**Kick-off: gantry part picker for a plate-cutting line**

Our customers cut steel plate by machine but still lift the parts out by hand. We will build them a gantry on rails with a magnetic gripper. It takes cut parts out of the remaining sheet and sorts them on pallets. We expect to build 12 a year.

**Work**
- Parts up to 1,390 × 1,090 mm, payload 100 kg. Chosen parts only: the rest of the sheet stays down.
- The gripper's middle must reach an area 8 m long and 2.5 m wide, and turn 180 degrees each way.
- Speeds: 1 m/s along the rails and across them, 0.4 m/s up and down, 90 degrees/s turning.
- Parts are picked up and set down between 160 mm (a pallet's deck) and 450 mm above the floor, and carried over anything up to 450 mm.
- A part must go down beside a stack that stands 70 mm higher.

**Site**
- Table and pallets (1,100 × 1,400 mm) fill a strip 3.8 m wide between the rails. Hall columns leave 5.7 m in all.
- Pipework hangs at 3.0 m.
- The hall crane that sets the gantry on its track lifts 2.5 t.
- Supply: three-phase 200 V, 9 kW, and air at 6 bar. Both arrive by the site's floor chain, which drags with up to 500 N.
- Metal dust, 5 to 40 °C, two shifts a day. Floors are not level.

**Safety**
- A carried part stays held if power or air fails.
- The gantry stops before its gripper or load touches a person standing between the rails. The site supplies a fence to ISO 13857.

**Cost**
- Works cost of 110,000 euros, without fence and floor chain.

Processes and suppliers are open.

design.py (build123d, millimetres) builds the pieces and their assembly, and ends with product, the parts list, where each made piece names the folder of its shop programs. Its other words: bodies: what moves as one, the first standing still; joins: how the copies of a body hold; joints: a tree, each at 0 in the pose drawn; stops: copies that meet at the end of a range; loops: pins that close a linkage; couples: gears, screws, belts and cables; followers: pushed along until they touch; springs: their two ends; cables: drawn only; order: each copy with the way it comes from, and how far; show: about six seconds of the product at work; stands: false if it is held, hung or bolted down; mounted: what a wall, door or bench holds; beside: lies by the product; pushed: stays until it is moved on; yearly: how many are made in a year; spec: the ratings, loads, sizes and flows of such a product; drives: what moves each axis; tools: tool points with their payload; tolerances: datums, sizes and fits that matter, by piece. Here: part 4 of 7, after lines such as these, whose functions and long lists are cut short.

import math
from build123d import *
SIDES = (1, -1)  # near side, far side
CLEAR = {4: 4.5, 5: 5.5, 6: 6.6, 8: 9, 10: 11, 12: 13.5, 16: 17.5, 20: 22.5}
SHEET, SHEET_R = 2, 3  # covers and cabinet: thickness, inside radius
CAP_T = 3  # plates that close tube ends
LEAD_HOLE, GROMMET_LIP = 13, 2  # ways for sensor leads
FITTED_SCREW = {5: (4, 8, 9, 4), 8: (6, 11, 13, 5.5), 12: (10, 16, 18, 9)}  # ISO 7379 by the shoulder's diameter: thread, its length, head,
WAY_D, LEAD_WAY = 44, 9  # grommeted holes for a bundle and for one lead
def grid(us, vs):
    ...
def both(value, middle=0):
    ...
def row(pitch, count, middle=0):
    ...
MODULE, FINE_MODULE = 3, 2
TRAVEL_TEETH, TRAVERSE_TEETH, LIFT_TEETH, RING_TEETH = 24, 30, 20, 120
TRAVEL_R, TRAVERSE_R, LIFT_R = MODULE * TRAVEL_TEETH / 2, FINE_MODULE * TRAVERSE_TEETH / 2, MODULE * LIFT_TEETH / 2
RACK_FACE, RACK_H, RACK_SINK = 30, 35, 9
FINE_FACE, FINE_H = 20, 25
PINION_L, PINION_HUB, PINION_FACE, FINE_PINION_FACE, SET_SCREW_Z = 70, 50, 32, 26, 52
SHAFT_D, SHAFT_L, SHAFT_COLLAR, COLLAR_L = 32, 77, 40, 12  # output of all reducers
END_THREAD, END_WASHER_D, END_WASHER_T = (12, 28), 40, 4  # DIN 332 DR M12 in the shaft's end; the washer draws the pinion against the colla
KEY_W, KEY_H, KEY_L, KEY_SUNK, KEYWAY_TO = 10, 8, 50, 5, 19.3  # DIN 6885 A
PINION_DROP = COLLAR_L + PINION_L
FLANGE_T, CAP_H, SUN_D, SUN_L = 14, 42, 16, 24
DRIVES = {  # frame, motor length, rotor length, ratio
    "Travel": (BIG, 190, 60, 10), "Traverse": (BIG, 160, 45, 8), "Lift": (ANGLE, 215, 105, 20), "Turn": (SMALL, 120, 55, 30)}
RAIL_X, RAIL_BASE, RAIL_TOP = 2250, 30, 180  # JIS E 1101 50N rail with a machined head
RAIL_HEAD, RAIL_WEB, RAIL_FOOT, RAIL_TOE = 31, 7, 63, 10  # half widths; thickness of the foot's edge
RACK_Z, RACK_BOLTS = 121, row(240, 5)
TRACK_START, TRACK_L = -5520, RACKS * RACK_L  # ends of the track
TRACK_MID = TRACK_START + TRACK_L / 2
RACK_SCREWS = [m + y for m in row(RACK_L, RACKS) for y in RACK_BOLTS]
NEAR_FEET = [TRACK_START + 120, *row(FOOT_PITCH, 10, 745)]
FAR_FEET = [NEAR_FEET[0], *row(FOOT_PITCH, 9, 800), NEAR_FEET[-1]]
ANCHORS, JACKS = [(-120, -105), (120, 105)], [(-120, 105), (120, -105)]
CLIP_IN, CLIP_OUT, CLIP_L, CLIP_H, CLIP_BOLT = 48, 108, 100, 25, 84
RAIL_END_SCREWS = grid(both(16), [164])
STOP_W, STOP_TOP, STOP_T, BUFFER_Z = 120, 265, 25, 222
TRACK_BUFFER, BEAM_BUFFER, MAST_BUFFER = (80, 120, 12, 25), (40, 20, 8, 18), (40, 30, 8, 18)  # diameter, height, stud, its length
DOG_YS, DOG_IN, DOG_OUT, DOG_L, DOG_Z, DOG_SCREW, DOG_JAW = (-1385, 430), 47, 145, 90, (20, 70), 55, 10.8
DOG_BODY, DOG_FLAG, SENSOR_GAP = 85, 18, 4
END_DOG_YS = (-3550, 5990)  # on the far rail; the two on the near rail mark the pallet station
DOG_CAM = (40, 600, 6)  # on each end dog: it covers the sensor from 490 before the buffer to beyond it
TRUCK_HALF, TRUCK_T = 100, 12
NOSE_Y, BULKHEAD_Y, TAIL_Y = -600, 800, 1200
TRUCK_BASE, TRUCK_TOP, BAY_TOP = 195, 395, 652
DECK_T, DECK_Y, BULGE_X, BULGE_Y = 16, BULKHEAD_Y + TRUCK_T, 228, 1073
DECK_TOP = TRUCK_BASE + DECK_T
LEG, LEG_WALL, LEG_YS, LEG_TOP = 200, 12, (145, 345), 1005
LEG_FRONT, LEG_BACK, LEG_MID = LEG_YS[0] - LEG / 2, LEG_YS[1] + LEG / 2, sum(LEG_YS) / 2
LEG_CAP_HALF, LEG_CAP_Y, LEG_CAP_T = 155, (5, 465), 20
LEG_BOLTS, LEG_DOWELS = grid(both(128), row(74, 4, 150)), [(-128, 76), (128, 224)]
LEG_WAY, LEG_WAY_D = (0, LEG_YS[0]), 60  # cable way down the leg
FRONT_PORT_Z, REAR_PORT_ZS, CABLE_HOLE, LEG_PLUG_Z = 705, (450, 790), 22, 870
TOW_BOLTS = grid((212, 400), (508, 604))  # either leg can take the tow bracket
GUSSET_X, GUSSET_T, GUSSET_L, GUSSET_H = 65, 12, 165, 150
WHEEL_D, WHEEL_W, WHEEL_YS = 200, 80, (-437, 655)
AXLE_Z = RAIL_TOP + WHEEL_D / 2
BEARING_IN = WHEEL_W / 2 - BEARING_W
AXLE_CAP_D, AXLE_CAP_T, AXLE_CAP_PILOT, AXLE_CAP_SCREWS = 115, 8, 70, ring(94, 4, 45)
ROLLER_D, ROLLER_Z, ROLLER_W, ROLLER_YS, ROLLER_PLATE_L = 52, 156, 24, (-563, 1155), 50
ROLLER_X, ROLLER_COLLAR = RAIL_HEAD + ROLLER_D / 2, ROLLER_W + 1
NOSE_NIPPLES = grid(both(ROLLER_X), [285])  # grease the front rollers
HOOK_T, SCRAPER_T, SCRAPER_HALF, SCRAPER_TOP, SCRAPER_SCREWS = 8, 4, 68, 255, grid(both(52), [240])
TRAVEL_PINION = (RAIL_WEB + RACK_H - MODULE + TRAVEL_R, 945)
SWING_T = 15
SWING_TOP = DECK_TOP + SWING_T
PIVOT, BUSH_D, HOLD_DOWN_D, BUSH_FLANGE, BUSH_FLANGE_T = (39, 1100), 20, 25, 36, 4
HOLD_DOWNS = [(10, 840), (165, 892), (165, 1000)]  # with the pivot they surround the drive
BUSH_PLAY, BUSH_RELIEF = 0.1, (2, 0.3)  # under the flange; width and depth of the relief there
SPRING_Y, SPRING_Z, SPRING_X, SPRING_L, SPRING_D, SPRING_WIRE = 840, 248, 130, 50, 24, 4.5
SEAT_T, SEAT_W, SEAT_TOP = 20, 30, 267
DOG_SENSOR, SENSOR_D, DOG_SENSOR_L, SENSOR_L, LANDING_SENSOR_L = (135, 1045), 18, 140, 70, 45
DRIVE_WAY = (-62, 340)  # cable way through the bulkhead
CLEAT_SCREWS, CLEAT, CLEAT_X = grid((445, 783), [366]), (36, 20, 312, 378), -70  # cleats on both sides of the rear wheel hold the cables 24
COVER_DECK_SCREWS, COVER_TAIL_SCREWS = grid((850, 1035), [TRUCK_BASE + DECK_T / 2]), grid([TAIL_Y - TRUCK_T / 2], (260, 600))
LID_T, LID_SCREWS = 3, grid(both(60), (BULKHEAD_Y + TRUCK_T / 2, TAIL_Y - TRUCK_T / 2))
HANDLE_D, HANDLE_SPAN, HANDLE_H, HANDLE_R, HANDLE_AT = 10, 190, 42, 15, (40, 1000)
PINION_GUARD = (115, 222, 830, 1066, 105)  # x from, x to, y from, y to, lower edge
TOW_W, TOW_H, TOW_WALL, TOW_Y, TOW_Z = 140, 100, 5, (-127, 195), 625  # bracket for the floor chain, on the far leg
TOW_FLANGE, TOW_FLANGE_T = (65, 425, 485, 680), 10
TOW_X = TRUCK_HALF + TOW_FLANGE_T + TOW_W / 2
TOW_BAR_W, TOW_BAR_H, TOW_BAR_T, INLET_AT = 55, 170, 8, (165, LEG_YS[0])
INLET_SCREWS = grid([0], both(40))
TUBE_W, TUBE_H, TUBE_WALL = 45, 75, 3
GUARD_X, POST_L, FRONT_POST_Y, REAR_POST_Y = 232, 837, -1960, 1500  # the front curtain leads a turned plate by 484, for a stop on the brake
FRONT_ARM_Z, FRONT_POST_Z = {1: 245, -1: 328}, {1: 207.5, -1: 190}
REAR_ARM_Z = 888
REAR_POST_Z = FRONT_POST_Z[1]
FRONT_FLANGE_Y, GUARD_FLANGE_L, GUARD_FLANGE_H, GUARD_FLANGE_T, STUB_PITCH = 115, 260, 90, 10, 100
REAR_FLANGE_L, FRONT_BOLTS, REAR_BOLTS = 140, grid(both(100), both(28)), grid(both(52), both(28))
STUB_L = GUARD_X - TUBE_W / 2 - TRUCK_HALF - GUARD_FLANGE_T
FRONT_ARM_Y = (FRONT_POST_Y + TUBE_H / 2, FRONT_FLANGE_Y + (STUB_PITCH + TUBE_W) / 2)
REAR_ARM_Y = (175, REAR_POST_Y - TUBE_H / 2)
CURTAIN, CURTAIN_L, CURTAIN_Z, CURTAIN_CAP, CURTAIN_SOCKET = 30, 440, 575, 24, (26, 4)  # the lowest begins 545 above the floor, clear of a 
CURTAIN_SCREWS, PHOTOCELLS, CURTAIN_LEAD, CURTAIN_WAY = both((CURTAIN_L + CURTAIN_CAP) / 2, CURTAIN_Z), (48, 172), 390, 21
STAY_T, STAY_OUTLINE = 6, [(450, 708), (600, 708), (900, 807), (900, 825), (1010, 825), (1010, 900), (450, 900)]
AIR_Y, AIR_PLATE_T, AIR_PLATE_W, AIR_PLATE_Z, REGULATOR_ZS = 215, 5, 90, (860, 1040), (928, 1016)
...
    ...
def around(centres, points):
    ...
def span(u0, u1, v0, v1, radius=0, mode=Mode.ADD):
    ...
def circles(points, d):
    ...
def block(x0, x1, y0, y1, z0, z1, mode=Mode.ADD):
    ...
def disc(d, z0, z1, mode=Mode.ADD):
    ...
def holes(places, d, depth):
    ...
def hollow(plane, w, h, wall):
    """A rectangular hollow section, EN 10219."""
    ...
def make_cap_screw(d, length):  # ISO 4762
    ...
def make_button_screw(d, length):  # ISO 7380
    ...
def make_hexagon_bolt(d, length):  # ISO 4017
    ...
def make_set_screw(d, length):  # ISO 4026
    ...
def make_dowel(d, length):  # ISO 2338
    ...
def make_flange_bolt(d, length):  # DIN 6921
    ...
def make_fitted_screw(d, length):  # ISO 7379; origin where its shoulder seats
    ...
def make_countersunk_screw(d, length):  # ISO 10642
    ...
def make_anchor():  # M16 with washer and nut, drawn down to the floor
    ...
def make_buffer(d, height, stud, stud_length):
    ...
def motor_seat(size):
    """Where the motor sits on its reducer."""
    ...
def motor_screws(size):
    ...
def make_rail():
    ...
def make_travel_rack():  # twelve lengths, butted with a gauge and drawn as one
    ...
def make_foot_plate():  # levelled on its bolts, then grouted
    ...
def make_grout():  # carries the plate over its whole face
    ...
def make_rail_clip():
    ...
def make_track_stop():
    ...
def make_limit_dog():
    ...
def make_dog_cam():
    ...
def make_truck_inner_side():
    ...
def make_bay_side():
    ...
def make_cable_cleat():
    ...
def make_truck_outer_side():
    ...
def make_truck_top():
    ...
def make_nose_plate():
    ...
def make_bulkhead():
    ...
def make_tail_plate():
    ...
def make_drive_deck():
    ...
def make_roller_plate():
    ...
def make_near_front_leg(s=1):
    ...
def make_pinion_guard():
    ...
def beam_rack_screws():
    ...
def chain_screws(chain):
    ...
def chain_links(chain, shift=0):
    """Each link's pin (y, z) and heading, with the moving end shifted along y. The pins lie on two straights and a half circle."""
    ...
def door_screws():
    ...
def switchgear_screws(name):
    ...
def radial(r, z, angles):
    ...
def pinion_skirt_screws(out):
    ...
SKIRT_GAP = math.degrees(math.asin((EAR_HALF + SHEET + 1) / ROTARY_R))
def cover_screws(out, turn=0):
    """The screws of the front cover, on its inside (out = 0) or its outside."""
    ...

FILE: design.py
def make_magnet_hanger():  # its guide rod keeps it from turning and takes the side loads; the magnet tilts 2 degrees on its cushion
    with BuildPart() as part:
        with BuildSketch():
            Circle(HANGER_D / 2)
            span(0, GUIDE_ROD_X + HANGER_ARM / 2, *both(HANGER_ARM / 2), 5)
            circles([(0, 0), (GUIDE_ROD_X, 0)], ROD_D)
            circles(MAGNET_SCREWS, 8.4)
        extrude(amount=HANGER_H)
    return part.part


def make_magnet():
    with BuildPart() as part:
        disc(MAGNET_D, -MAGNET_H, 0)
        with BuildSketch(Plane.XY.offset(-MAGNET_H)):  # the potted coil between the poles
            Circle(31)
            Circle(19, mode=Mode.SUBTRACT)
        extrude(amount=1, mode=Mode.SUBTRACT)
        holes(on("+z", 0, MAGNET_SCREWS), 6, 13)
    return part.part


FOOT_TUBE_L = FOOT_TOP - FOOT_HEAD_T - FOOT_SOLE - FOOT_CAP_T


def make_foot_tube():
    with BuildPart() as part:
        extrude(hollow(Plane.XY, FOOT_TUBE, FOOT_TUBE, FOOT_WALL), amount=FOOT_TUBE_L)
        holes(on("+y", FOOT_TUBE / 2, [(0, FOOT_PORT_Z - FOOT_SOLE - FOOT_CAP_T)]), LEAD_HOLE, FOOT_WALL)
        holes(on("+y", FOOT_TUBE / 2, [(0, FOOT_WINDOW_Z - FOOT_SOLE - FOOT_CAP_T)]), FOOT_WINDOW, FOOT_WALL)
    return part.part


def make_foot_cap():
    with BuildPart() as part:
        with BuildSketch():
            RectangleRounded(FOOT_TUBE, FOOT_TUBE, 2 * FOOT_WALL)
            Circle(SENSOR_D / 2, mode=Mode.SUBTRACT)
        extrude(amount=FOOT_CAP_T)
    return part.part


def make_foot_head():
    with BuildPart() as part:
        with BuildSketch():
            RectangleRounded(FOOT_TUBE, FOOT_TUBE, 2 * FOOT_WALL)
            circles(FOOT_SCREWS, FITTED_SCREW[SLIDE_D][0])
        extrude(amount=-FOOT_HEAD_T)
    return part.part


def make_driver_board():
    with BuildPart() as part:
        with BuildSketch():
            RectangleRounded(*PCB, 2)
            circles(PCB_HOLES, 4.3)
        extrude(amount=PCB_T)
    return part.part


def make_valve_terminal():
    w, depth, h = VALVES
    with BuildPart() as part:
        block(*both(w / 2), *both(depth / 2), 0, h / 2)
        block(*both(w / 2 + 16), -12, 12, 0, 6)
        with Locations(*[(x, 0, h / 2) for x in row(VALVE_PITCH, 12)]):
            Box(VALVE_PITCH - 1, depth - 8, h / 2, align=UP)
        holes(on("+z", 6, VALVE_SCREWS), CLEAR[5], 6)
    return part.part


def make_bus_node():
    w, depth, h = NODE
    with BuildPart() as part:
        Box(w, depth, h, align=UP)
        block(-12, 12, *both(depth / 2 + 16), 0, 6)
        holes(on("+z", 6, NODE_SCREWS), CLEAR[5], 6)
    return part.part


# ======== Pallets and cut parts

def make_pallet():
    w, length, h = PALLET
    with BuildPart() as part:
        with BuildSketch():
            for x, wide in ((100 - w / 2, 200), (0, 160), (w / 2 - 100, 200)):
                for y, long in ((150 - length / 2, 300), (0, 190), (length / 2 - 150, 300)):
                    span(*both(wide / 2, x), *both(long / 2, y), 25)
        extrude(amount=h)
        with BuildSketch(Plane.XY.offset(h)):
            RectangleRounded(w, length, 25)
        extrude(amount=-28)
        with BuildSketch():
            RectangleRounded(w, length, 25)
            for x, y in grid(both(215), both(248)):
                span(*both(115, x), *both(135, y), 20, Mode.SUBTRACT)
        extrude(amount=18)
    return part.part


def make_cut_part(across, along):  # covers that share of a pallet
    with BuildPart() as part:
        with BuildSketch():
            RectangleRounded(PALLET[0] * across - 10, PALLET[1] * along - 10, 20)
        extrude(amount=PART_T)
    return part.part


# ======== Where every copy sits

def at(x=0, y=0, z=0):
    return [Pos(x, y, z)]


def within(frames, places):
    return [frame * place for frame in frames for place in places]


def near(places):
    return within(at(RAIL_X), places)


def far(places, even="x"):
    """The far truck's places for a piece that is its own mirror image across its x, y or z."""
    flip = lambda v, own="": Vector(-v.X, v.Y, v.Z) * (-1 if own == even else 1)
    return [Location(Plane(flip(p.position), x_dir=flip(p.x_axis.direction, "x"), z_dir=flip(p.z_axis.direction, "z"))) for p in near(places)]


def trucks(places, even="x"):
    return near(places) + far(places, even)


def beam(places):
    return within(at(z=LEVEL), places)


def carriage(places):
    return within(at(AXIS_X, AXIS_Y, LEVEL), places)


def arm_way(post, height):
    return post * on("+y", TUBE_H / 2, [(0, height)])[0]


def meshed(place, radius, toward, gap):
    """Turns a pinion so that a tooth points at the gap of its rack; gap is measured from the pitch point."""
    to = (place.inverse() * Pos(place.position + Vector(toward) * radius)).position
    along = (place.inverse() * Pos(place.position + Vector(gap))).position
    return place * Rot(0, 0, math.degrees(math.atan2(to.Y, to.X) + to.cross(along).Z / radius ** 2))


def nearest_gap(end, pitch_point, module):
    return math.remainder(end - pitch_point, math.pi * module)


HALF_TURNS = [Rot(0, 0, 0), Rot(0, 0, 180)]
RAILS = [Pos(s * RAIL_X, TRACK_MID) * turn for s, turn in zip(SIDES, HALF_TURNS)]
RAIL_ENDS = within(RAILS, within(HALF_TURNS, at(y=-TRACK_L / 2)))
RAIL_FEET = on("+z", RAIL_BASE, grid([RAIL_X], NEAR_FEET) + grid([-RAIL_X], FAR_FEET))
CLIPS = within(RAIL_FEET, HALF_TURNS)
DOGS = near(on("+z", 0, grid([0], DOG_YS))) + far(on("+z", 0, grid([0], END_DOG_YS)), "y")
AXLES = trucks(within(on("+x", 0, grid(WHEEL_YS, [AXLE_Z])), [Rot(0, 0, -90)]), "y")
BEARINGS = within(AXLES, [Pos(0, 0, BEARING_IN), Rot(180, 0, 0) * Pos(0, 0, BEARING_IN)])
AXLE_CAPS = within(AXLES, [Pos(0, 0, TRUCK_HALF), Rot(180, 0, 0) * Pos(0, 0, TRUCK_HALF)])
ROLLERS = near(within(on("+z", ROLLER_Z, grid([0], ROLLER_YS)), within(HALF_TURNS, at(-ROLLER_X))))
BUSHES = trucks(on("+z", DECK_TOP, [PIVOT, *HOLD_DOWNS]))
BOTH_LEGS = on("+z", 0, grid([s * RAIL_X for s in SIDES], [0]))
INLET = far(at(*INLET_AT, TOW_Z + TOW_H / 2))
GUARDS = [(s * (RAIL_X + GUARD_X), s) for s in SIDES]
FRONT_POSTS, REAR_POSTS = [Pos(x, FRONT_POST_Y, FRONT_POST_Z[s]) for x, s in GUARDS], [Pos(x, REAR_POST_Y, REAR_POST_Z) * HALF_TURNS[1] for x, _ in GUARDS]
POSTS = [post for pair in zip(FRONT_POSTS, REAR_POSTS) for post in pair]
FRONT_ROOTS = [Pos(s * RAIL_X, FRONT_FLANGE_Y, FRONT_ARM_Z[s]) * turn for s, turn in zip(SIDES, HALF_TURNS)]
REAR_ROOTS = [Pos(s * RAIL_X, LEG_YS[1], REAR_ARM_Z) * turn for s, turn in zip(SIDES, HALF_TURNS)]
STUB_X, FLANGE_OUT = TRUCK_HALF + GUARD_FLANGE_T + STUB_L / 2, TRUCK_HALF + GUARD_FLANGE_T
ARM_CAPS = [p for x, s in GUARDS for p in on("+y", FRONT_ARM_Y[1], [(x, FRONT_ARM_Z[s])]) + on("-y", REAR_ARM_Y[0], [(x, REAR_ARM_Z)])]
AIR_X = GUARD_X + TUBE_W / 2
REGULATORS = near(on("+x", AIR_X + AIR_PLATE_T, grid([AIR_Y], REGULATOR_ZS)))
BALL_VALVE = within(REGULATORS[1:], on("+y", PORT_AT[0], [(0, PORT_AT[1])]))
DISTRIBUTORS = carriage(on("-x", -CHEEK_X, [CARRIAGE_GREASE]) + on("+y", FACE_BACK, [BEAM_GREASE]) + on("-z", MAST_Z[1], [MAST_GREASE]))
BEAM_PADS = beam(on("-y", 0, [(0, FRONT_GUIDE_Z)]) + at(0, TOP_GUIDE_Y, BEAM_TOP))
BEAM_STOPS = beam([Pos(s * BEAM_STOP_X, BEAM_STOP_Y, BEAM_TOP) * turn for s, turn in zip(SIDES, HALF_TURNS)])
STOP_BOXES = beam(flanks(BEAM_L / 2 + END_PLATE_T, [(BEAM / 2, BEAM_MID)]))
FAN_PLACE, HANDLE_PLACE = beam(on("-y", PANEL_Y, around([(PANEL_XS[0], PANEL_Z)], [FAN_AT]))), beam(on("+y", PANEL_Y + SHEET, [ISOLATOR_AT]))
HINGES = beam([Pos(x, HINGE_Y, z) for x, z in grid(HINGE_XS, HINGE_ZS)])
FILTERS = beam(on("+y", PANEL_Y + SHEET, [(x + u, PANEL_Z + v) for x, (u, v) in zip(PANEL_XS, (FAN_AT, OUTLET_AT))]))
TOWER = beam(at(*TOWER_AT, CABINET_Z[1]))
BEAM_LOOP = Pos(TRAY_ARMS[-1] + BEAM_CHAIN["pitch"] / 2, BEAM_CHAIN_Y, LEVEL + BRACKET_TOP + SHEET + CHAIN_SEAT) * Rot(0, 0, 90)
MAST_LOOP = Pos(AXIS_X + MAST_CHAIN_X, AXIS_Y + POST_FACE - HANGER_T - CHAIN_SEAT, LEVEL + MAST_CHAIN_Z + MAST_CHAIN["pitch"] / 2) * Rot(90, 0, 180)
CHAINS = {"Beam chain": (BEAM_CHAIN, BEAM_LOOP), "Mast chain": (MAST_CHAIN, MAST_LOOP)}
LINKS = {name: [loop * Pos(0, *pin) * Rot(heading, 0, 0) for pin, heading in chain_links(chain)] for name, (chain, loop) in CHAINS.items()}
BEAM_BLOCKS = carriage(on("-y", -AXIS_Y - PAD_T, grid(both(BLOCK_X), [FRONT_GUIDE_Z])) + on("+z", BEAM_TOP + PAD_T, grid(both(BLOCK_X), [TOP_GUIDE_Y - AXIS_Y])))
UPRIGHT = [Rot(0, 0, 90)]
MAST_PADS = carriage(within(flanks(MAST / 2, [(0, MAST_GUIDE_Z)]), UPRIGHT))
MAST_BLOCK_PLACES = carriage(within(flanks(MAST / 2 + PAD_T, grid([0], MAST_BLOCKS)), UPRIGHT))
CHEEK_OUT = CHEEK_X + CHEEK_T
PENDANT_PLACE = carriage(at(PENDANT_AT[0], HOLDER_Y - HOLDER_T, PENDANT_AT[1]))
PENDANT_STOP = within(PENDANT_PLACE, on("-y", -PENDANT[1], [(22, PENDANT[2] / 2 - 32)]))
HOOD_PLACE = carriage([Pos(HOOD_AT[0], POST_FACE - HOOD_PLATE_T, HOOD_AT[1]) * Rot(0, HOOD_TILT, 0)])
LUGS = carriage([Pos(LUG_X, MAST / 2, z) * Rot(0, turn, 0) for z, turn in zip(LUG_FACES, (0, 180))])
EYE_PADS = carriage(flanks(MAST / 2, [(0, EYE_Z)]))
LIFT_RACK = carriage([Location(Plane((MAST_RACK_X, MAST / 2, MAST_RACK_Z), x_dir=WAYS["+z"], z_dir=WAYS["+y"]))])
HEAD_HALVES = carriage(HALF_TURNS)
SLIDES = within(HEAD_HALVES, on("+z", 0, BANK))
HEAD_FEET = carriage([Pos(x, y) * HALF_TURNS[y > 0] for x, y in FEET])
BOARDS = within(HEAD_HALVES, at(*PCB_AT, GUIDE_PLATE_TOP + STANDOFF_H))
VALVE_PLACES = within(HEAD_HALVES, at(*VALVES_AT, GUIDE_PLATE_TOP))
NODE_PLACE = carriage(at(*NODE_AT, GUIDE_PLATE_TOP))
PALLET_PLACES = on("+z", 0, PALLETS)

PLACES = {
    "Foot plate": RAIL_FEET, "Grout": within(RAIL_FEET, at(z=-RAIL_BASE)), "Anchor": within(RAIL_FEET, on("+z", 0, ANCHORS)),
    "Rail": RAILS, "Travel rack": within(RAILS, on("+x", RAIL_WEB, [(0, RACK_Z)])), "Rail clip": CLIPS,
    "Track stop": RAIL_ENDS, "Track buffer": within(RAIL_ENDS, on("+y", 0, [(0, BUFFER_Z)])), "Limit dog": DOGS,
    "Dog cam": within(DOGS[2:], at(DOG_SENSOR[0], 0, DOG_Z[1])),

    "Truck inner side": trucks(at(TRUCK_T / 2 - TRUCK_HALF)), "Truck outer side": trucks(at(TRUCK_HALF - TRUCK_T / 2)),
    "Bay side": trucks(at(TRUCK_T / 2 - TRUCK_HALF)), "Cable cleat": trucks([Pos(0, y) for y, _ in CLEAT_SCREWS], "y"),
    "Truck top": trucks(at(z=TRUCK_TOP - TRUCK_T / 2)), "Nose plate": trucks(at(y=NOSE_Y + TRUCK_T / 2)),
    "Bulkhead": trucks(at(y=BULKHEAD_Y + TRUCK_T / 2), "y"), "Tail plate": trucks(at(y=TAIL_Y - TRUCK_T / 2), "y"),
    "Drive deck": trucks(at(z=TRUCK_BASE + DECK_T / 2), "z"), "Roller plate": near(at(0, ROLLER_YS[0], TRUCK_BASE)),
    "Pinion guard": trucks(at(0, sum(PINION_GUARD[2:4]) / 2, PINION_GUARD[4]), "y"),
    "Near front leg": near(at(0, LEG_YS[0], TRUCK_TOP)), "Far front leg": far(at(0, LEG_YS[0], TRUCK_TOP)),
    "Near rear leg": near(at(0, LEG_YS[1], TRUCK_TOP)), "Far rear leg": far(at(0, LEG_YS[1], TRUCK_TOP)), "Leg cap": within(BOTH_LEGS, at(z=LEG_TOP)),
    "Gusset": trucks(on("+z", TRUCK_TOP, grid(both(GUSSET_X), [LEG_FRONT]))),
    "Spring post": trucks(at(SPRING_X + SPRING_L, SPRING_Y, SPRING_Z), "y"), "Spring seat": trucks(at(SPRING_X, SPRING_Y, SPRING_Z), "y"),
    "Mesh spring": trucks(on("+x", SPRING_X, [(SPRING_Y, SPRING_Z)])), "Swing plate": trucks(at(z=DECK_TOP + SWING_T / 2), "z"), "Pivot bush": BUSHES,
    "Mesh nut": trucks(on("-x", SPRING_X - SEAT_T, [(SPRING_Y, SPRING_Z)])),
    "Tow tube": far(at(TOW_X, TOW_Y[0], TOW_Z)), "Tow flange": far(at(TRUCK_HALF + TOW_FLANGE_T / 2)), "Tow cap": far([Pos(TOW_X, y, TOW_Z) * turn for y, turn in zip(TOW_Y, HALF_TURNS)]),
    "Tow bar": far(at(TOW_X + (TOW_W - TOW_BAR_W) / 2 - 2 * TOW_WALL, TOW_Y[0] + TOW_BAR_T, TOW_Z + TOW_H / 2)), "Supply inlet": INLET,
    "Wheel": AXLES, "Axle": AXLES, "Bearing outer ring": BEARINGS, "Bearing inner ring": BEARINGS, "Axle cap": AXLE_CAPS,
    "Roller stud": ROLLERS, "Roller ring": ROLLERS, "Roller boss": within(ROLLERS, at(z=ROLLER_COLLAR)), "Roller nut": within(ROLLERS, at(z=DECK_TOP - ROLLER_Z)),
    "Dog sensor": near(at(*DOG_SENSOR, DOG_Z[1] + SENSOR_GAP)) + far(at(*DOG_SENSOR, DOG_Z[1] + DOG_CAM[2] + SENSOR_GAP)),
    "Dog sensor nut": trucks(on("-z", TRUCK_BASE, [DOG_SENSOR])), "Nose nipple": near(on("-y", NOSE_Y, NOSE_NIPPLES)),
    "Rail hook": trucks(at(y=NOSE_Y - HOOK_T / 2) + at(y=TAIL_Y + HOOK_T / 2), "y"),
    "Scraper": trucks(at(y=NOSE_Y - HOOK_T - SCRAPER_T / 2) + at(y=TAIL_Y + HOOK_T + SCRAPER_T / 2)),
    "Near drive cover": BOTH_LEGS[:1], "Far drive cover": BOTH_LEGS[1:], "Near drive hood": BOTH_LEGS[:1], "Far drive hood": BOTH_LEGS[1:],
    "Drive lid": trucks(at(z=BAY_TOP + LID_T / 2), "z"),
    "Handle": trucks(at(*HANDLE_AT, BAY_TOP + LID_T)),

    "Front post": FRONT_POSTS, "Rear post": REAR_POSTS, "Front arm": [Pos(x, FRONT_ARM_Y[0], FRONT_ARM_Z[s]) for x, s in GUARDS],
    "Rear arm": trucks(at(GUARD_X, REAR_ARM_Y[0], REAR_ARM_Z)), "Arm stay": far(at(GUARD_X - (TUBE_W + STAY_T) / 2)),
    "Front flange": within(FRONT_ROOTS, at(FLANGE_OUT - GUARD_FLANGE_T / 2)), "Rear flange": within(REAR_ROOTS, at(FLANGE_OUT - GUARD_FLANGE_T / 2)),
    "Front stub": within(FRONT_ROOTS, on("+z", 0, grid([STUB_X], both(STUB_PITCH / 2)))), "Rear stub": within(REAR_ROOTS, at(STUB_X)),
    "Post cap": within(POSTS, at(z=POST_L)), "Post sole": within(POSTS, at(z=-CAP_T)), "Drain plug": within(POSTS, on("-z", -CAP_T, [(0, 0)])), "Arm cap": ARM_CAPS,
    "Light curtain": within(POSTS[::3], at(0, -TUBE_H / 2, CURTAIN_Z)), "Curtain receiver": within(POSTS[1:3], at(0, -TUBE_H / 2, CURTAIN_Z)),
    "Curtain cap": within(POSTS, [Pos(0, -TUBE_H / 2, z) for z in CURTAIN_SCREWS]),
    "Photocell": within(POSTS, on("-y", -TUBE_H / 2, grid([0], PHOTOCELLS))),
    "Conduit bush": [place for s, front, rear in zip(SIDES, FRONT_POSTS, REAR_POSTS) for place in (arm_way(front, FRONT_ARM_Z[s] - FRONT_POST_Z[s]), arm_way(rear, REAR_ARM_Z - REAR_POST_Z))],
    "Conduit plug": [arm_way(front, FRONT_ARM_Z[-s] - FRONT_POST_Z[-s]) for s, front in zip(SIDES, FRONT_POSTS)],
    "Air plate": near(at(AIR_X)), "Regulator": REGULATORS, "Regulator knob": REGULATORS, "Gauge": REGULATORS[:1], "Ball valve": BALL_VALVE, "Valve handle": BALL_VALVE,

    "Beam bottom": beam(at(z=BEAM_BASE)), "Beam top": beam(at(z=BEAM_TOP - BEAM_FLANGE)), "Front web": beam(at()), "Rear web": beam(at(y=BEAM)),
    "Diaphragm": beam(on("+z", BEAM_MID, grid(DIAPHRAGMS, [BEAM / 2]))), "Doubler": beam(within(BOTH_LEGS, at(z=BEAM_BASE + BEAM_FLANGE))),
    "End frame": beam(on("+z", BEAM_MID, grid(both((BEAM_L - END_FRAME_T) / 2), [BEAM / 2]))),
    "End plate": beam(on("+z", BEAM_MID, grid(both((BEAM_L + END_PLATE_T) / 2), [BEAM / 2]))),
    "Hatch": beam(on("+z", HATCH_Z, grid(HATCHES, [0]))), "Beam guide pad": within(BEAM_PADS, on("+z", 0, grid(row(BEAM_GUIDE_L / PAD_LENGTHS, PAD_LENGTHS), [0]))), "Beam guide": within(BEAM_PADS, at(z=PAD_T)),
    "Rack pad": beam(on("+z", BEAM_TOP, grid(row(BEAM_RACK_L, BEAM_RACKS), [RACK_PAD_Y]))),
    "Traverse rack": beam(on("-y", BEAM_RACK_BACK, [(0, BEAM_TOP + PAD_T + FINE_FACE / 2)])),
    "Beam stop": BEAM_STOPS, "Beam buffer": within(BEAM_STOPS, on("-x", 0, [(0, BEAM_BUFFER_Z - BEAM_TOP)])),
    "Far limit sensor": beam(at(*FAR_LIMIT, SADDLE_Z - SENSOR_GAP - SENSOR_L)), "Far limit nut": beam(at(*FAR_LIMIT, BEAM_TOP)),
    "Limit switch": beam(on("+z", LIMIT_Z, grid(LIMIT_XS, [BEAM]))), "Stop box": STOP_BOXES, "Stop button": within(STOP_BOXES, at(z=STOP_BOX_H)),
    "Tray arm": beam(on("+z", BEAM_BASE + BRACKET / 2, grid(TRAY_ARMS, [BEAM]))),
    "Cabinet arm": beam(on("+z", BEAM_BASE + BRACKET / 2, grid(CABINET_ARMS, [BEAM]))),
    "Bracket cap": beam([p for xs, length in ((TRAY_ARMS, TRAY_ARM_L), (CABINET_ARMS, CABINET_ARM_L)) for p in on("+y", BEAM + length, grid(xs, [BEAM_BASE + BRACKET / 2]))]),
    "Far tray": beam(at(z=BRACKET_TOP)), "Near tray": beam(at(z=BRACKET_TOP)),
    **{f"{name} {part}": links[which] for name, links in LINKS.items() for part, which in (("fixed end", slice(1)), ("link", slice(1, -1)), ("moving end", slice(-1, None)))},

    "Cabinet base": beam(at()), "Cabinet roof": beam(at()), "Cabinet end": beam(at(CABINET_X[0] + SHEET / 2) + at(CABINET_X[1] - SHEET / 2)),
    "Stile": beam(on("+z", 0, grid(STILES, [BOARD_Y - STILE / 2]))), "Mounting plate": beam(at(y=BOARD_Y)), "Control plate": beam(at(y=BOARD_Y)),
    "Door post": beam([Pos(x, CABINET_Y[1] - SHEET) for x in (CABINET_X[0] + SHEET + JAMB / 2, CABINET_X[1] - SHEET - JAMB / 2)]), "Mullion": beam(at(CABINET_MID, CABINET_Y[1] - SHEET)),
    **{name: beam(on("-y", CABINET_Y[0], [(x, WAY_Z)])) for name, (x, *_) in ENTRIES.items()},
    **{name: beam([Pos(x, BOARD_Y + BOARD_T, z) for x, z in spots]) for name, (spots, *_) in SWITCHGEAR.items()},
    "Fan panel": beam(at(PANEL_XS[0], PANEL_Y + SHEET, PANEL_Z)), "Switch panel": beam(at(PANEL_XS[1], PANEL_Y + SHEET, PANEL_Z)),
    "Door seal": beam([Pos(x, PANEL_Y - SEAL_T / 2, PANEL_Z) * turn for x, turn in zip(PANEL_XS, HALF_TURNS)]), "Frame hinge": HINGES, "Door hinge": HINGES,
    "Earth stud": beam(on("-y", PANEL_Y, PANEL_EARTHS) + on("-x", CABINET_X[1] - SHEET, [END_EARTH]) + on("+y", BEAM, [BEAM_EARTH])),
    "Filter": FILTERS, "Fan": FAN_PLACE, "Isolator handle": HANDLE_PLACE, "Signal tower": TOWER,
    **{name: within(TOWER, at(z=TOWER_LAMPS + k * LAMP_H)) for k, name in enumerate(("Green lamp", "Amber lamp", "Red lamp"))},

    "Beam block": BEAM_BLOCKS, "Face plate": carriage(at(y=FACE_Y + PLATE_T / 2)), "Saddle": carriage(at(z=SADDLE_Z)),
    "Grease nipple": carriage(on("-z", FACE_BASE, [(NIPPLE_X, FACE_Y + PLATE_T / 2)])) + within(DISTRIBUTORS[:1], on("+y", GREASE_INLET, [(0, GREASE_LEVEL)]))
                     + within(DISTRIBUTORS[2:], on("+x", 15, [(0, GREASE_LEVEL)])) + carriage(at(*GEAR_NIPPLE_AT, ROTARY_Z[1])),
    "Grease union": carriage(on("+x", FACE_HALF, [(FACE_Y + PLATE_T / 2, FRONT_GUIDE_Z)])) + within(DISTRIBUTORS[1:2], on("+y", GREASE_INLET, [(0, GREASE_LEVEL)])), "Block distributor": DISTRIBUTORS[:2],
    "Riser": carriage(at(*TRAVERSE_PINION, SADDLE_TOP)), "Carriage side": carriage(on("+z", 0, grid(both(CHEEK_X - SIDE_T / 2), [0]))),
    "Lift deck": carriage(at(z=sum(LIFT_DECK_Z) / 2)), "Tie plate": carriage(at(y=TIE_Y + SIDE_T / 2)), "Lift plate": carriage(at(SIDE_T / 2 - SIDE_IN)),
    "Side rib": carriage(on("+z", 0, grid(both(CHEEK_X + RIB_T / 2), [0]))), "Lift rib": carriage(at(y=LIFT_RIB_Y)), "Sensor tab": carriage(at(LUG_X, LIFT_RIB_Y, LIFT_DECK_Z[0])),
    "Lift limit sensor": carriage(on("+y", MAST / 2 + LUG[1] + SENSOR_GAP, grid([LUG_X], LIFT_LIMIT_ZS))),
    "Sensor nut": carriage([p for t, z in zip((SENSOR_TAB[1], SIDE_T), LIFT_LIMIT_ZS) for p in on("+y", LIFT_RIB_Y + t / 2, [(LUG_X, z)])] + at(*HOME_AT, ROTARY_Z[1])),
    "Lift cover": carriage(at()), "Lift cover front": carriage(at(y=LIFT_PLATE_Y[0])),
    "Cheek": carriage(on("+z", 0, grid(both(CHEEK_X + CHEEK_T / 2), [0]))),
    "Cheek rib": carriage([Pos(x, sum(CHEEK_Y) / 2, z) for x, z in grid(both(CHEEK_OUT + RIB_T / 2), MAST_BLOCKS)]),
    "Jack block": carriage(on("+z", CHEEK_PIN[1], grid(both(CHEEK_OUT + JACK / 2), JACK_YS))),
    "Mast block": MAST_BLOCK_PLACES, "Block shim": within(MAST_BLOCK_PLACES, at(z=BLOCK_H)),
    "Front plate": carriage(at(y=CHEEK_Y[0])), "Holder spacer": carriage(on("-y", FRONT_Y, HOLDER_SCREWS)), "Pendant holder": carriage(at(y=HOLDER_Y)), "Pendant": PENDANT_PLACE, "Keypad": PENDANT_PLACE,
    "Button collar": PENDANT_STOP, "Pendant button": within(PENDANT_STOP, at(z=2)),
    "Tow spacer": carriage(on("+z", SADDLE_TOP, TOW_SPACERS)), "Tow plate": carriage(at(z=TOW_PLATE_Z)),
    "Junction box": carriage(at(*BOX_AT, TOW_PLATE_Z + TOW_PLATE_T)),
    "Outrigger": carriage(at()), "Chain post": carriage(at(*POST_AT)), "Chain post cap": carriage(at(*POST_AT, CHAIN_POST_TOP)),
    "Chain hanger": carriage(at(y=POST_FACE)), "Hood plate": carriage(at(y=POST_FACE)),
    "Hood": HOOD_PLACE, "Hood side": HOOD_PLACE,
    "Distance sensor": carriage(at(GAUGE_SCREWS[0][0], POST_FACE - HOOD_PLATE_T, (GAUGE_SCREWS[0][1] + GAUGE_SCREWS[1][1]) / 2)),

    "Mast tube": carriage(at()), "Mast guide pad": MAST_PADS, "Mast guide": within(MAST_PADS, at(z=PAD_T)),
    "Rack bar": carriage(at(MAST_RACK_X - RACK_FACE / 2, MAST / 2, MAST_RACK_Z)), "Lift rack": LIFT_RACK,
    "Mast flange": carriage(at(z=MAST_Z[0])), "Mast top": carriage(at(z=MAST_Z[1])), "Eye pad": EYE_PADS,
    "Eye bolt": within(EYE_PADS, [Pos(0, 0, PAD_T) * UPRIGHT[0]]), "Stop lug": LUGS, "Mast buffer": within(LUGS, at(y=LUG_BUFFER_Y - MAST / 2)),
    "Mast lamp": carriage(at(MAST_LAMP_AT[0], -MAST / 2, MAST_LAMP_AT[1])), "Arm root": carriage(at(MAST / 2)),
    "Chain arm": carriage(at(0, ARM_Y, ARM_Z)), "Chain arm cap": carriage(on("+x", ARM_END, [(ARM_Y, ARM_Z)])),
    "Grease distributor": DISTRIBUTORS[2:],
    "Turn block": carriage(at()), "Home sensor": carriage(at(*HOME_AT, GEAR_Z + GEAR_T + 2)),
    "Neck flange": carriage(at(z=MAST_Z[0] - MAST_FLANGE_T)), "Neck": carriage(at(z=ROTARY_Z[1])), "Rotary plate": carriage(at()),
    "Pedestal": carriage(at()), "Gear skirt": carriage([Rot(0, 0, SKIRT_GAP)]), "Pinion skirt": carriage(at()),
    "Slew outer ring": carriage(at(z=SLEW_Z)), "Slew inner ring": carriage(at(z=SLEW_Z)), "Bearing collar": carriage(at(z=SLEW_Z - COLLAR_T)),
    "Ring gear": carriage(at(z=GEAR_Z)), "Stop ring": carriage(at(z=GEAR_Z + GEAR_T)), "Hub": carriage(at(z=HEAD_TOP)),

    "Head top": carriage(at()), "Guide plate": carriage(at()), "Head post": carriage(on("+z", GUIDE_PLATE_TOP, HEAD_POSTS)),
    "Head cover": HEAD_HALVES, "Head shoulder": HEAD_HALVES, "Mirrored shoulder": HEAD_HALVES,
    "Cylinder barrel": within(SLIDES, at(z=GUIDE_PLATE_TOP)), "Piston rod": within(SLIDES, at(z=GUIDE_PLATE_TOP)),
    "Magnet hanger": within(SLIDES, at(z=HANGER_Z)), "Jam nut": within(SLIDES, at(z=HANGER_Z + HANGER_H)), "Magnet": within(SLIDES, at(z=MAGNET_TOP)), "Cushion": within(SLIDES, at(z=MAGNET_TOP)),
    "Slide bush": within(HEAD_FEET, on("+z", GUIDE_PLATE_TOP, FOOT_SCREWS)) + within(SLIDES, at(GUIDE_ROD_X, 0, GUIDE_PLATE_TOP)),
    "Foot tube": within(HEAD_FEET, at(z=FOOT_SOLE + FOOT_CAP_T)), "Foot cap": within(HEAD_FEET, at(z=FOOT_SOLE)), "Foot head": within(HEAD_FEET, at(z=FOOT_TOP)),
    "Landing sensor": within(HEAD_FEET, at(z=FOOT_SOLE + 1)),
    "Standoff": within(BOARDS, on("+z", -STANDOFF_H, PCB_HOLES)), "Driver board": BOARDS, "Valve terminal": VALVE_PLACES, "Bus node": NODE_PLACE,

    "Pallet": PALLET_PLACES, "Whole part": within(PALLET_PLACES[:1], at(z=PALLET[2])),
    "Half part": within(PALLET_PLACES[1:], at(0, PALLET[1] / 4, PALLET[2])),
    "Quarter part": within(PALLET_PLACES[1:], on("+z", PALLET[2], grid(both(PALLET[0] / 4), [-PALLET[1] / 4]))),
}

# The five servo drives: each reducer's flange, the way its motor's sockets look, and its pinion in mesh
FLANGES = {"Travel": trucks(at(*TRAVEL_PINION, SWING_TOP), "y"), "Traverse": carriage(at(*TRAVERSE_PINION, SADDLE_TOP + RISER_H)),
           "Lift": carriage(on("-x", -SIDE_IN, [LIFT_PINION])), "Turn": carriage(at(*TURN_PINION, PEDESTAL_TOP))}
SOCKETS = {"Travel": 180, "Traverse": 90, "Lift": 90, "Turn": 90}
NOSES = {axis: within(FLANGES[axis], at(z=-size["nose"])) for axis, (size, *_) in DRIVES.items()}
OUTPUTS = {
    "Travel": [meshed(p, TRAVEL_R, (-s, 0, 0), (0, nearest_gap(TRACK_START, TRAVEL_PINION[1], MODULE), 0)) for p, s in zip(NOSES["Travel"], SIDES)],
    "Traverse": [meshed(*NOSES["Traverse"], TRAVERSE_R, WAYS["+y"], (nearest_gap(BEAM_RACK_L / 2, AXIS_X, FINE_MODULE), 0, 0))],
    "Lift": [meshed(*NOSES["Lift"], LIFT_R, WAYS["-y"], (0, 0, nearest_gap(MAST_RACK_Z + MAST_RACK_L / 2, LIFT_PINION[1], MODULE)))],
    "Turn": within(NOSES["Turn"], [Rot(0, 0, 180 / TRAVEL_TEETH)])}
MOTORS = {axis: within(FLANGES[axis], [motor_seat(size) * Rot(0, 0, SOCKETS[axis])]) for axis, (size, *_) in DRIVES.items()}
for axis, (size, length, *_) in DRIVES.items():
    PLACES.update({f"{axis} reducer": FLANGES[axis], f"{axis} output": OUTPUTS[axis], f"{axis} key": OUTPUTS[axis],
                   f"{axis} pinion": within(OUTPUTS[axis], at(z=-PINION_DROP)), f"{axis} sun": MOTORS[axis], f"{axis} stator": MOTORS[axis],
                   f"{axis} rotor": MOTORS[axis], f"{axis} encoder": within(MOTORS[axis], at(z=length))})
PLACES["End washer"] = within([p for axis in DRIVES for p in OUTPUTS[axis]], on("-z", -PINION_DROP - END_WASHER_T, [(0, 0)]))

GROMMETS = {  # the wall's thickness and the hole; places
    "Leg grommet": ((LEG_WALL, CABLE_HOLE), trucks(on("+x", LEG / 2, grid(LEG_YS[1:], REAR_PORT_ZS)))),
    "Port grommet": ((LEG_WALL, WAY_D), trucks(on("+x", LEG / 2, [(LEG_YS[0], FRONT_PORT_Z)]) + on("+y", DECK_Y, [DRIVE_WAY]))),
    "Truck grommet": ((TRUCK_T, LEG_WAY_D), trucks(on("-z", TRUCK_TOP - TRUCK_T, [LEG_WAY]))), "Cap grommet": ((LEG_CAP_T, LEG_WAY_D), trucks(at(0, LEG_YS[1], LEG_TOP + LEG_CAP_T))),
    "Arm grommet": ((CAP_T, CABLE_HOLE + 4), within(ARM_CAPS, at(z=CAP_T))),
    "Post grommet": ((TUBE_WALL, CURTAIN_WAY), within(POSTS, on("-y", -TUBE_H / 2, [(0, CURTAIN_LEAD)]))),
    "End grommet": ((END_PLATE_T, END_WAY_D), beam(flanks(BEAM_L / 2 + END_PLATE_T, around([(BEAM / 2, BEAM_MID)], [END_WAY])))),
    **{f"{name} grommet": ((BEAM_WEB, length, *WEB_WAY), beam(on("+y", BEAM, grid(middles, [WAY_Z])))) for name, (middles, length) in WEB_WAYS.items()},
    "Hood grommet": ((HOOD_PLATE_T, LEAD_HOLE), carriage(on("+y", POST_FACE, [GAUGE_LEAD]))),
    "Mast grommet": ((MAST_WALL, MAST_PORT_D), carriage(on("+y", MAST / 2, [MAST_PORT]))),
    "Plate grommet": ((HEAD_PLATE_T, LEAD_WAY), within(SLIDES, at(*LEAD_AT, GUIDE_PLATE_TOP)) + within(HEAD_FEET, at(0, FOOT_LEAD, GUIDE_PLATE_TOP))),
    "Foot grommet": ((FOOT_WALL, LEAD_HOLE), within(HEAD_FEET, on("+y", FOOT_TUBE / 2, [(0, FOOT_PORT_Z)])))}
PLACES.update({name: places for name, (_, places) in GROMMETS.items()})

CAP, BUTTON, HEXAGON, FLANGED, GRUB, DOWEL = "ISO4762 M", "ISO7380 M", "ISO4017 M", "hex flange bolt DIN6921 M", "ISO4026 M", "ISO2338 "
SUNK, FITTED = "ISO10642 M", "shoulder screw"
FASTENERS = {  # standard, diameter, length, places
    "Levelling bolt": (HEXAGON, 16, 45, within(RAIL_FEET, on("+z", 45 - RAIL_BASE, JACKS))),
    "Clip bolt": (FLANGED, 12, 40, within(CLIPS, at(CLIP_BOLT, 0, CLIP_H))),
    "Rack bolt": (HEXAGON, 8, 30, within(RAILS, on("-x", -RAIL_WEB, grid(RACK_SCREWS, [RACK_Z])))),
    "Track stop bolt": (HEXAGON, 12, 50, within(RAIL_ENDS, on("-y", -STOP_T, RAIL_END_SCREWS))),
    "Dog screw": (HEXAGON, 8, 40, within(DOGS, at(DOG_SCREW, 0, RAIL_BASE + RAIL_TOE + 40))),
    "Axle cap screw": (BUTTON, 8, 20, within(AXLE_CAPS, on("+z", AXLE_CAP_T, AXLE_CAP_SCREWS))),
    "Axle bolt": (HEXAGON, 12, 45, within(AXLES, at(z=TRUCK_HALF + AXLE_CAP_T))),
    "Cleat screw": (BUTTON, 6, 25, trucks(on("-x", -TRUCK_HALF, CLEAT_SCREWS))),
    "Leg plug": (HEXAGON, 12, 16, trucks(on("-x", -LEG / 2, grid(LEG_YS, [LEG_PLUG_Z])))),
    "Scraper bolt": (FLANGED, 8, 25, trucks(on("-y", NOSE_Y - HOOK_T - SCRAPER_T, SCRAPER_SCREWS) + on("+y", TAIL_Y + HOOK_T + SCRAPER_T, SCRAPER_SCREWS))),
    "Bush screw": (CAP, 12, 35, within(BUSHES, at(z=SWING_T + BUSH_PLAY + BUSH_FLANGE_T))),
    "Mesh bolt": (HEXAGON, 10, 100, trucks(on("+x", SPRING_X + SPRING_L + SEAT_T, [(SPRING_Y, SPRING_Z)]))),

    "Drive cover screw": (BUTTON, 6, 12, trucks(on("+x", BULGE_X + SHEET, COVER_DECK_SCREWS) + on("+x", TRUCK_HALF + SHEET, COVER_TAIL_SCREWS))),
    "Lid screw": (BUTTON, 6, 12, trucks(on("+z", BAY_TOP + LID_T, LID_SCREWS))),
    "Handle screw": (BUTTON, 5, 12, within(PLACES["Handle"], on("-z", -LID_T, grid(both(HANDLE_SPAN / 2), [0])))),
    "Inlet screw": (BUTTON, 5, 10, within(INLET, on("+z", 5, INLET_SCREWS))),
    "Distributor screw": (CAP, 6, 30, within(DISTRIBUTORS, on("+z", 20, GREASE_SCREWS))),
    "Front guard bolt": (FLANGED, 12, 25, within(FRONT_ROOTS, on("+x", FLANGE_OUT, FRONT_BOLTS))),
    "Rear guard bolt": (FLANGED, 12, 25, within(REAR_ROOTS, on("+x", FLANGE_OUT, REAR_BOLTS))),
    "Tow bolt": (HEXAGON, 12, 25, near(on("+x", TRUCK_HALF, TOW_BOLTS)) + far(on("+x", TRUCK_HALF + TOW_FLANGE_T, TOW_BOLTS))),
    "Curtain screw": (CAP, 5, 25, within(PLACES["Curtain cap"], on("-y", -10, [(0, 0)]))),
    "Air plate screw": (BUTTON, 6, 20, near(on("+x", AIR_X + AIR_PLATE_T, AIR_SCREWS))),
    "Regulator screw": (BUTTON, 5, 12, within(REGULATORS, on("+z", 6, REGULATOR_SCREWS))),
    "Leg dowel": (DOWEL, 16, 30, within(BOTH_LEGS, on("-z", LEG_TOP + 30, LEG_DOWELS))),
    "Leg bolt": (HEXAGON, 20, 50, within(BOTH_LEGS, on("-z", LEG_TOP, LEG_BOLTS))),
    "End plate screw": (BUTTON, 6, 16, beam(flanks(BEAM_L / 2 + END_PLATE_T, around([(BEAM / 2, BEAM_MID)], END_SCREWS)))),
    "Stop box screw": (CAP, 4, 16, within(STOP_BOXES, on("+z", 10, STOP_BUTTON_SCREWS))),
    "Hatch screw": (BUTTON, 5, 10, within(PLACES["Hatch"], on("-y", -SHEET, HATCH_SCREWS))),
    "Beam guide screw": (CAP, 8, 25, within(PLACES["Beam guide"], on("+z", GUIDE_H - GUIDE_SINK, grid(BEAM_GUIDE_SCREWS, [0])))),
    "Traverse rack screw": (CAP, 6, 20, beam(on("+z", BEAM_TOP + PAD_T + FINE_FACE - RACK_SINK, beam_rack_screws()))),
    "Switch screw": (CAP, 5, 35, within(PLACES["Limit switch"], on("+y", 26, LIMIT_SCREWS))),
    "Tray screw": (BUTTON, 6, 16, beam(on("+z", BRACKET_TOP + SHEET, grid([*TRAY_ARMS, CABINET_ARMS[0]], [TRAY_SCREW_Y])))),
    "Tray chain screw": (BUTTON, 6, 25, within(LINKS["Beam chain"][:1], chain_screws(BEAM_CHAIN))),
    "Cabinet bolt": (FLANGED, 8, 20, beam(on("+z", CABINET_Z[0] + SHEET, CABINET_BOLTS))),
    "Mounting plate screw": (BUTTON, 6, 16, beam(on("+y", BOARD_Y + BOARD_T, BOARD_SCREWS))),
    "Switchgear screw": (BUTTON, 5, 10, beam(on("+y", BOARD_Y + BOARD_T + 3, [p for name in SWITCHGEAR for p in switchgear_screws(name)]))),
    "Panel screw": (FITTED, 5, PANEL_GAP + SHEET, beam(on("+y", CABINET_Y[1] - SHEET, door_screws()))),
    "Fan screw": (BUTTON, 4, 20, within(FILTERS[:1], on("+z", FILTER_T, FAN_SCREWS))),
    "Outlet screw": (BUTTON, 4, 20, within(FILTERS[1:], on("+z", FILTER_T, FAN_SCREWS))),
    "Isolator screw": (BUTTON, 4, 10, within(HANDLE_PLACE, on("-z", -SHEET, ISOLATOR_SCREWS))),
    "Tower screw": (BUTTON, 4, 16, within(TOWER, on("+z", 5, TOWER_SCREWS))),

    "Beam block screw": (CAP, 10, 35, within(BEAM_BLOCKS, on("+z", BLOCK_H + PLATE_T, BLOCK_HOLES))),
    "Saddle screw": (CAP, 12, 45, carriage(on("+z", SADDLE_TOP, SADDLE_SCREWS))),
    "Side screw": (CAP, 12, 45, carriage(on("+y", FACE_BACK, SIDE_SCREWS))),
    "Deck screw": (CAP, 10, 35, carriage(flanks(CHEEK_X, LIFT_DECK_SCREWS + TIE_SCREWS))),
    "Deck dowel": (DOWEL, DECK_DOWEL_D, 2 * SIDE_T, carriage(flanks(SIDE_IN - SIDE_T, DECK_DOWELS))),
    "Lift plate screw": (CAP, 12, 45, carriage(on("-z", LIFT_DECK_Z[0], LIFT_PLATE_SCREWS + LIFT_RIB_SCREWS))),
    "Lift cover screw": (BUTTON, 6, 12, carriage(on("+z", LIFT_PLATE_TOP + SHEET, LIFT_COVER_SCREWS))),
    "Cheek pin": (DOWEL, CHEEK_PIN_D, 60, carriage(flanks(SIDE_IN, [CHEEK_PIN]))),
    "Cheek bolt": (FLANGED, 12, 30, carriage(flanks(CHEEK_OUT, CHEEK_BOLTS))),
    "Mast block screw": (CAP, 10, 30, carriage(flanks(CHEEK_OUT, CHEEK_BLOCK_SCREWS))),
    "Jack screw": (HEXAGON, 8, 50, carriage([p for s, face in zip(SIDES, ("+y", "-y")) for p in on(face, CHEEK_PIN[0] + s * (CHEEK_PIN_D / 2 + 50), grid(both(CHEEK_OUT + JACK / 2), CHEEK_PIN[1:]))])),
    "Front plate screw": (CAP, 8, 30, carriage(on("-y", FRONT_Y, FRONT_SCREWS))),
    "Holder screw": (BUTTON, 6, 25, carriage(on("-y", HOLDER_Y - HOLDER_T, HOLDER_SCREWS))),
    "Pendant screw": (FITTED, 5, HOLDER_T + 1, within(PENDANT_PLACE, on("+y", 0, PENDANT_SCREWS))),
    "Tow plate screw": (CAP, 8, 45, carriage(on("+z", TOW_PLATE_Z + TOW_PLATE_T, TOW_SCREWS))),
    "Tow chain screw": (BUTTON, 6, 12, within(LINKS["Beam chain"][-1:], chain_screws(BEAM_CHAIN))),
    "Box screw": (BUTTON, 6, 10, within(PLACES["Junction box"], on("+z", 3, BOX_SCREWS))),
    "Outrigger bolt": (HEXAGON, 12, 25, carriage(on("+x", CHEEK_X + OUTRIGGER_T, OUTRIGGER_BOLTS))),
    "Hanger screw": (CAP, 6, 10, carriage(on("+y", POST_FACE + TUBE_WALL, HANGER_SCREWS))),
    "Hanger chain screw": (BUTTON, 6, 12, within(LINKS["Mast chain"][:1], chain_screws(MAST_CHAIN))),
    "Hood screw": (CAP, 6, 10, carriage(on("+y", POST_FACE + TUBE_WALL, HOOD_BOLTS))),
    "Sensor screw": (BUTTON, 5, 12, carriage(on("+y", POST_FACE, GAUGE_SCREWS))),

    "Mast guide screw": (CAP, 8, 25, within(PLACES["Mast guide"], on("+z", GUIDE_H - GUIDE_SINK, grid(MAST_GUIDE_SCREWS, [0])))),
    "Lift rack screw": (CAP, 8, 35, within(LIFT_RACK, on("+y", RACK_FACE / 2 - RACK_SINK, grid(MAST_RACK_SCREWS, [MAST_RACK_SCREW_IN])))),
    "Lift rack dowel": (DOWEL, 10, 50, within(LIFT_RACK, on("+y", -RACK_FACE / 2 - RACK_BAR[0], MAST_RACK_PINS))),
    "Mast lamp screw": (CAP, 5, 16, within(PLACES["Mast lamp"], on("-y", -6, MAST_LAMP_SCREWS))),
    "Arm bolt": (HEXAGON, 6, 16, carriage(on("+x", MAST / 2 + ARM_ROOT_T, ARM_SCREWS))),
    "Arm chain screw": (BUTTON, 6, 20, within(LINKS["Mast chain"][-1:], chain_screws(MAST_CHAIN))),
    "Mast dowel": (DOWEL, 10, 30, carriage(on("+z", MAST_Z[0] - 30, MAST_DOWELS))),
    "Mast bolt": (HEXAGON, 12, 30, carriage(on("+z", MAST_Z[0], MAST_BOLTS))),
    "Pedestal screw": (CAP, 8, 65, carriage(on("+z", PEDESTAL_TOP, PEDESTAL_SCREWS))),
    "Gear skirt screw": (BUTTON, 5, 10, carriage(radial(SKIRT_R + SHEET, sum(ROTARY_Z) / 2, SKIRT_SCREWS))),
    "Pinion skirt screw": (BUTTON, 5, 10, carriage(pinion_skirt_screws(SHEET))),
    "Slew screw": (CAP, 10, 40, carriage(on("-z", SLEW_Z + SLEW_SINK, SLEW_OUTER))),
    "Hub screw": (CAP, 10, 100, carriage(on("-z", HEAD_TOP, SLEW_INNER))),
    "Ring pin": (DOWEL, RING_PIN_D, 30, carriage(at(0, -RING_PIN_R, GEAR_Z + 0.5))),
    "Head screw": (CAP, 10, 35, carriage(on("-z", HEAD_TOP - HEAD_PLATE_T, HUB_BOLTS))),
    "Upper post screw": (CAP, 10, 35, carriage(on("+z", HEAD_TOP, HEAD_POSTS))),
    "Lower post screw": (CAP, 10, 35, carriage(on("-z", GUIDE_PLATE_Z, HEAD_POSTS))),
    "Head cover screw": (BUTTON, 5, 10, within(HEAD_HALVES, cover_screws(HEAD_SHEET))),
    "Shoulder screw": (BUTTON, 5, 10, within(HEAD_HALVES, on("+z", HEAD_TOP + HEAD_SHEET, SHOULDER_SCREWS))),
    "Magnet screw": (FITTED, 8, CUSHION_H + HANGER_H, within(SLIDES, on("+z", MAGNET_TOP, MAGNET_SCREWS))),
    "Guide rod": (FITTED, SLIDE_D, GUIDE_ROD_L, within(SLIDES, at(GUIDE_ROD_X, 0, HANGER_Z + HANGER_H))),
    "Foot screw": (FITTED, SLIDE_D, FOOT_ROD_L, within(HEAD_FEET, on("+z", FOOT_TOP, FOOT_SCREWS))),
    "Board screw": (BUTTON, 4, 8, within(BOARDS, on("+z", PCB_T, PCB_HOLES))),
    "Valve screw": (CAP, 5, 16, within(VALVE_PLACES, on("+z", 6, VALVE_SCREWS)) + within(NODE_PLACE, on("+z", 6, NODE_SCREWS))),
    "End screw": (SUNK, END_THREAD[0], 30, PLACES["End washer"]),
}
for axis, (size, *_) in DRIVES.items():
    FASTENERS.update({
        f"{axis} reducer screw": (CAP, 8, {"Travel": 25, "Traverse": 90}.get(axis, 30), within(FLANGES[axis], on("+z", FLANGE_T, size["bolts"]))),
        f"{axis} motor screw": (CAP, size["screw"], 25, within(MOTORS[axis], on("+z", 12, motor_screws(size)))),
        f"{axis} set screw": (GRUB, 6, 6, within(PLACES[f"{axis} pinion"], on("+x", SHAFT_D / 2 - KEY_SUNK + KEY_H + 6, [(0, SET_SCREW_Z)])))})
PLACES.update({name: places for name, (*_, places) in FASTENERS.items()})


def rivet_nuts(screw, grip, *walls, part=slice(None)):
    """Under those screws, beyond what they clamp: the thread, the places, and the pieces that take them."""
    return FASTENERS[screw][1], within(PLACES[screw][part], at(z=-grip)), walls


RIVET_NUTS = {
    "Curtain nut": rivet_nuts("Curtain screw", 10, "Front post", "Rear post"), "Air plate nut": rivet_nuts("Air plate screw", AIR_PLATE_T, "Rear arm"),
    "Tray nut": rivet_nuts("Tray screw", SHEET, "Tray arm", "Cabinet arm"), "Tray chain nut": rivet_nuts("Tray chain screw", CHAIN_END_T + SHEET, "Tray arm"),
    "Cabinet nut": rivet_nuts("Cabinet bolt", SHEET, "Cabinet arm"), "Tower nut": rivet_nuts("Tower screw", 5, "Cabinet roof"),
    "Outlet nut": rivet_nuts("Outlet screw", FILTER_T, "Switch panel"), "Arm chain nut": rivet_nuts("Arm chain screw", CHAIN_END_T, "Chain arm")}
PLACES.update({name: places for name, (_, places, _) in RIVET_NUTS.items()})


def copies(name, piece=None):
    if piece is None:
        standard, d, length, _ = FASTENERS[name]
        piece = {CAP: make_cap_screw, BUTTON: make_button_screw, HEXAGON: make_hexagon_bolt, FLANGED: make_flange_bolt, GRUB: make_set_screw, DOWEL: make_dowel,
                 SUNK: make_countersunk_screw, FITTED: make_fitted_screw}[standard](d, length)
    return [place * piece for place in PLACES[name]]


if __name__ == "__main__":
    assembly = Compound(children=[
        *copies("Foot plate", make_foot_plate()),  # Foot plate
        *copies("Grout", make_grout()),  # Grout
        *copies("Anchor", make_anchor()),  # Anchor
        *copies("Rail", make_rail()),  # Rail
        *copies("Travel rack", make_travel_rack()),  # Travel rack
        *copies("Rail clip", make_rail_clip()),  # Rail clip
        *copies("Track stop", make_track_stop()),  # Track stop
        *copies("Track buffer", make_buffer(*TRACK_BUFFER)),  # Track buffer
        *copies("Limit dog", make_limit_dog()),  # Limit dog
        *copies("Dog cam", make_dog_cam()),  # Dog cam
        *copies("Truck inner side", make_truck_inner_side()),  # Truck inner side
        *copies("Truck outer side", make_truck_outer_side()),  # Truck outer side
        *copies("Bay side", make_bay_side()),  # Bay side
        *copies("Cable cleat", make_cable_cleat()),  # Cable cleat
        *copies("Truck top", make_truck_top()),  # Truck top
        *copies("Nose plate", make_nose_plate()),  # Nose plate
        *copies("Bulkhead", make_bulkhead()),  # Bulkhead
        *copies("Tail plate", make_tail_plate()),  # Tail plate
        *copies("Drive deck", make_drive_deck()),  # Drive deck
        *copies("Roller plate", make_roller_plate()),  # Roller plate
        *copies("Pinion guard", make_pinion_guard()),  # Pinion guard
        *copies("Near front leg", make_near_front_leg()),  # Near front leg
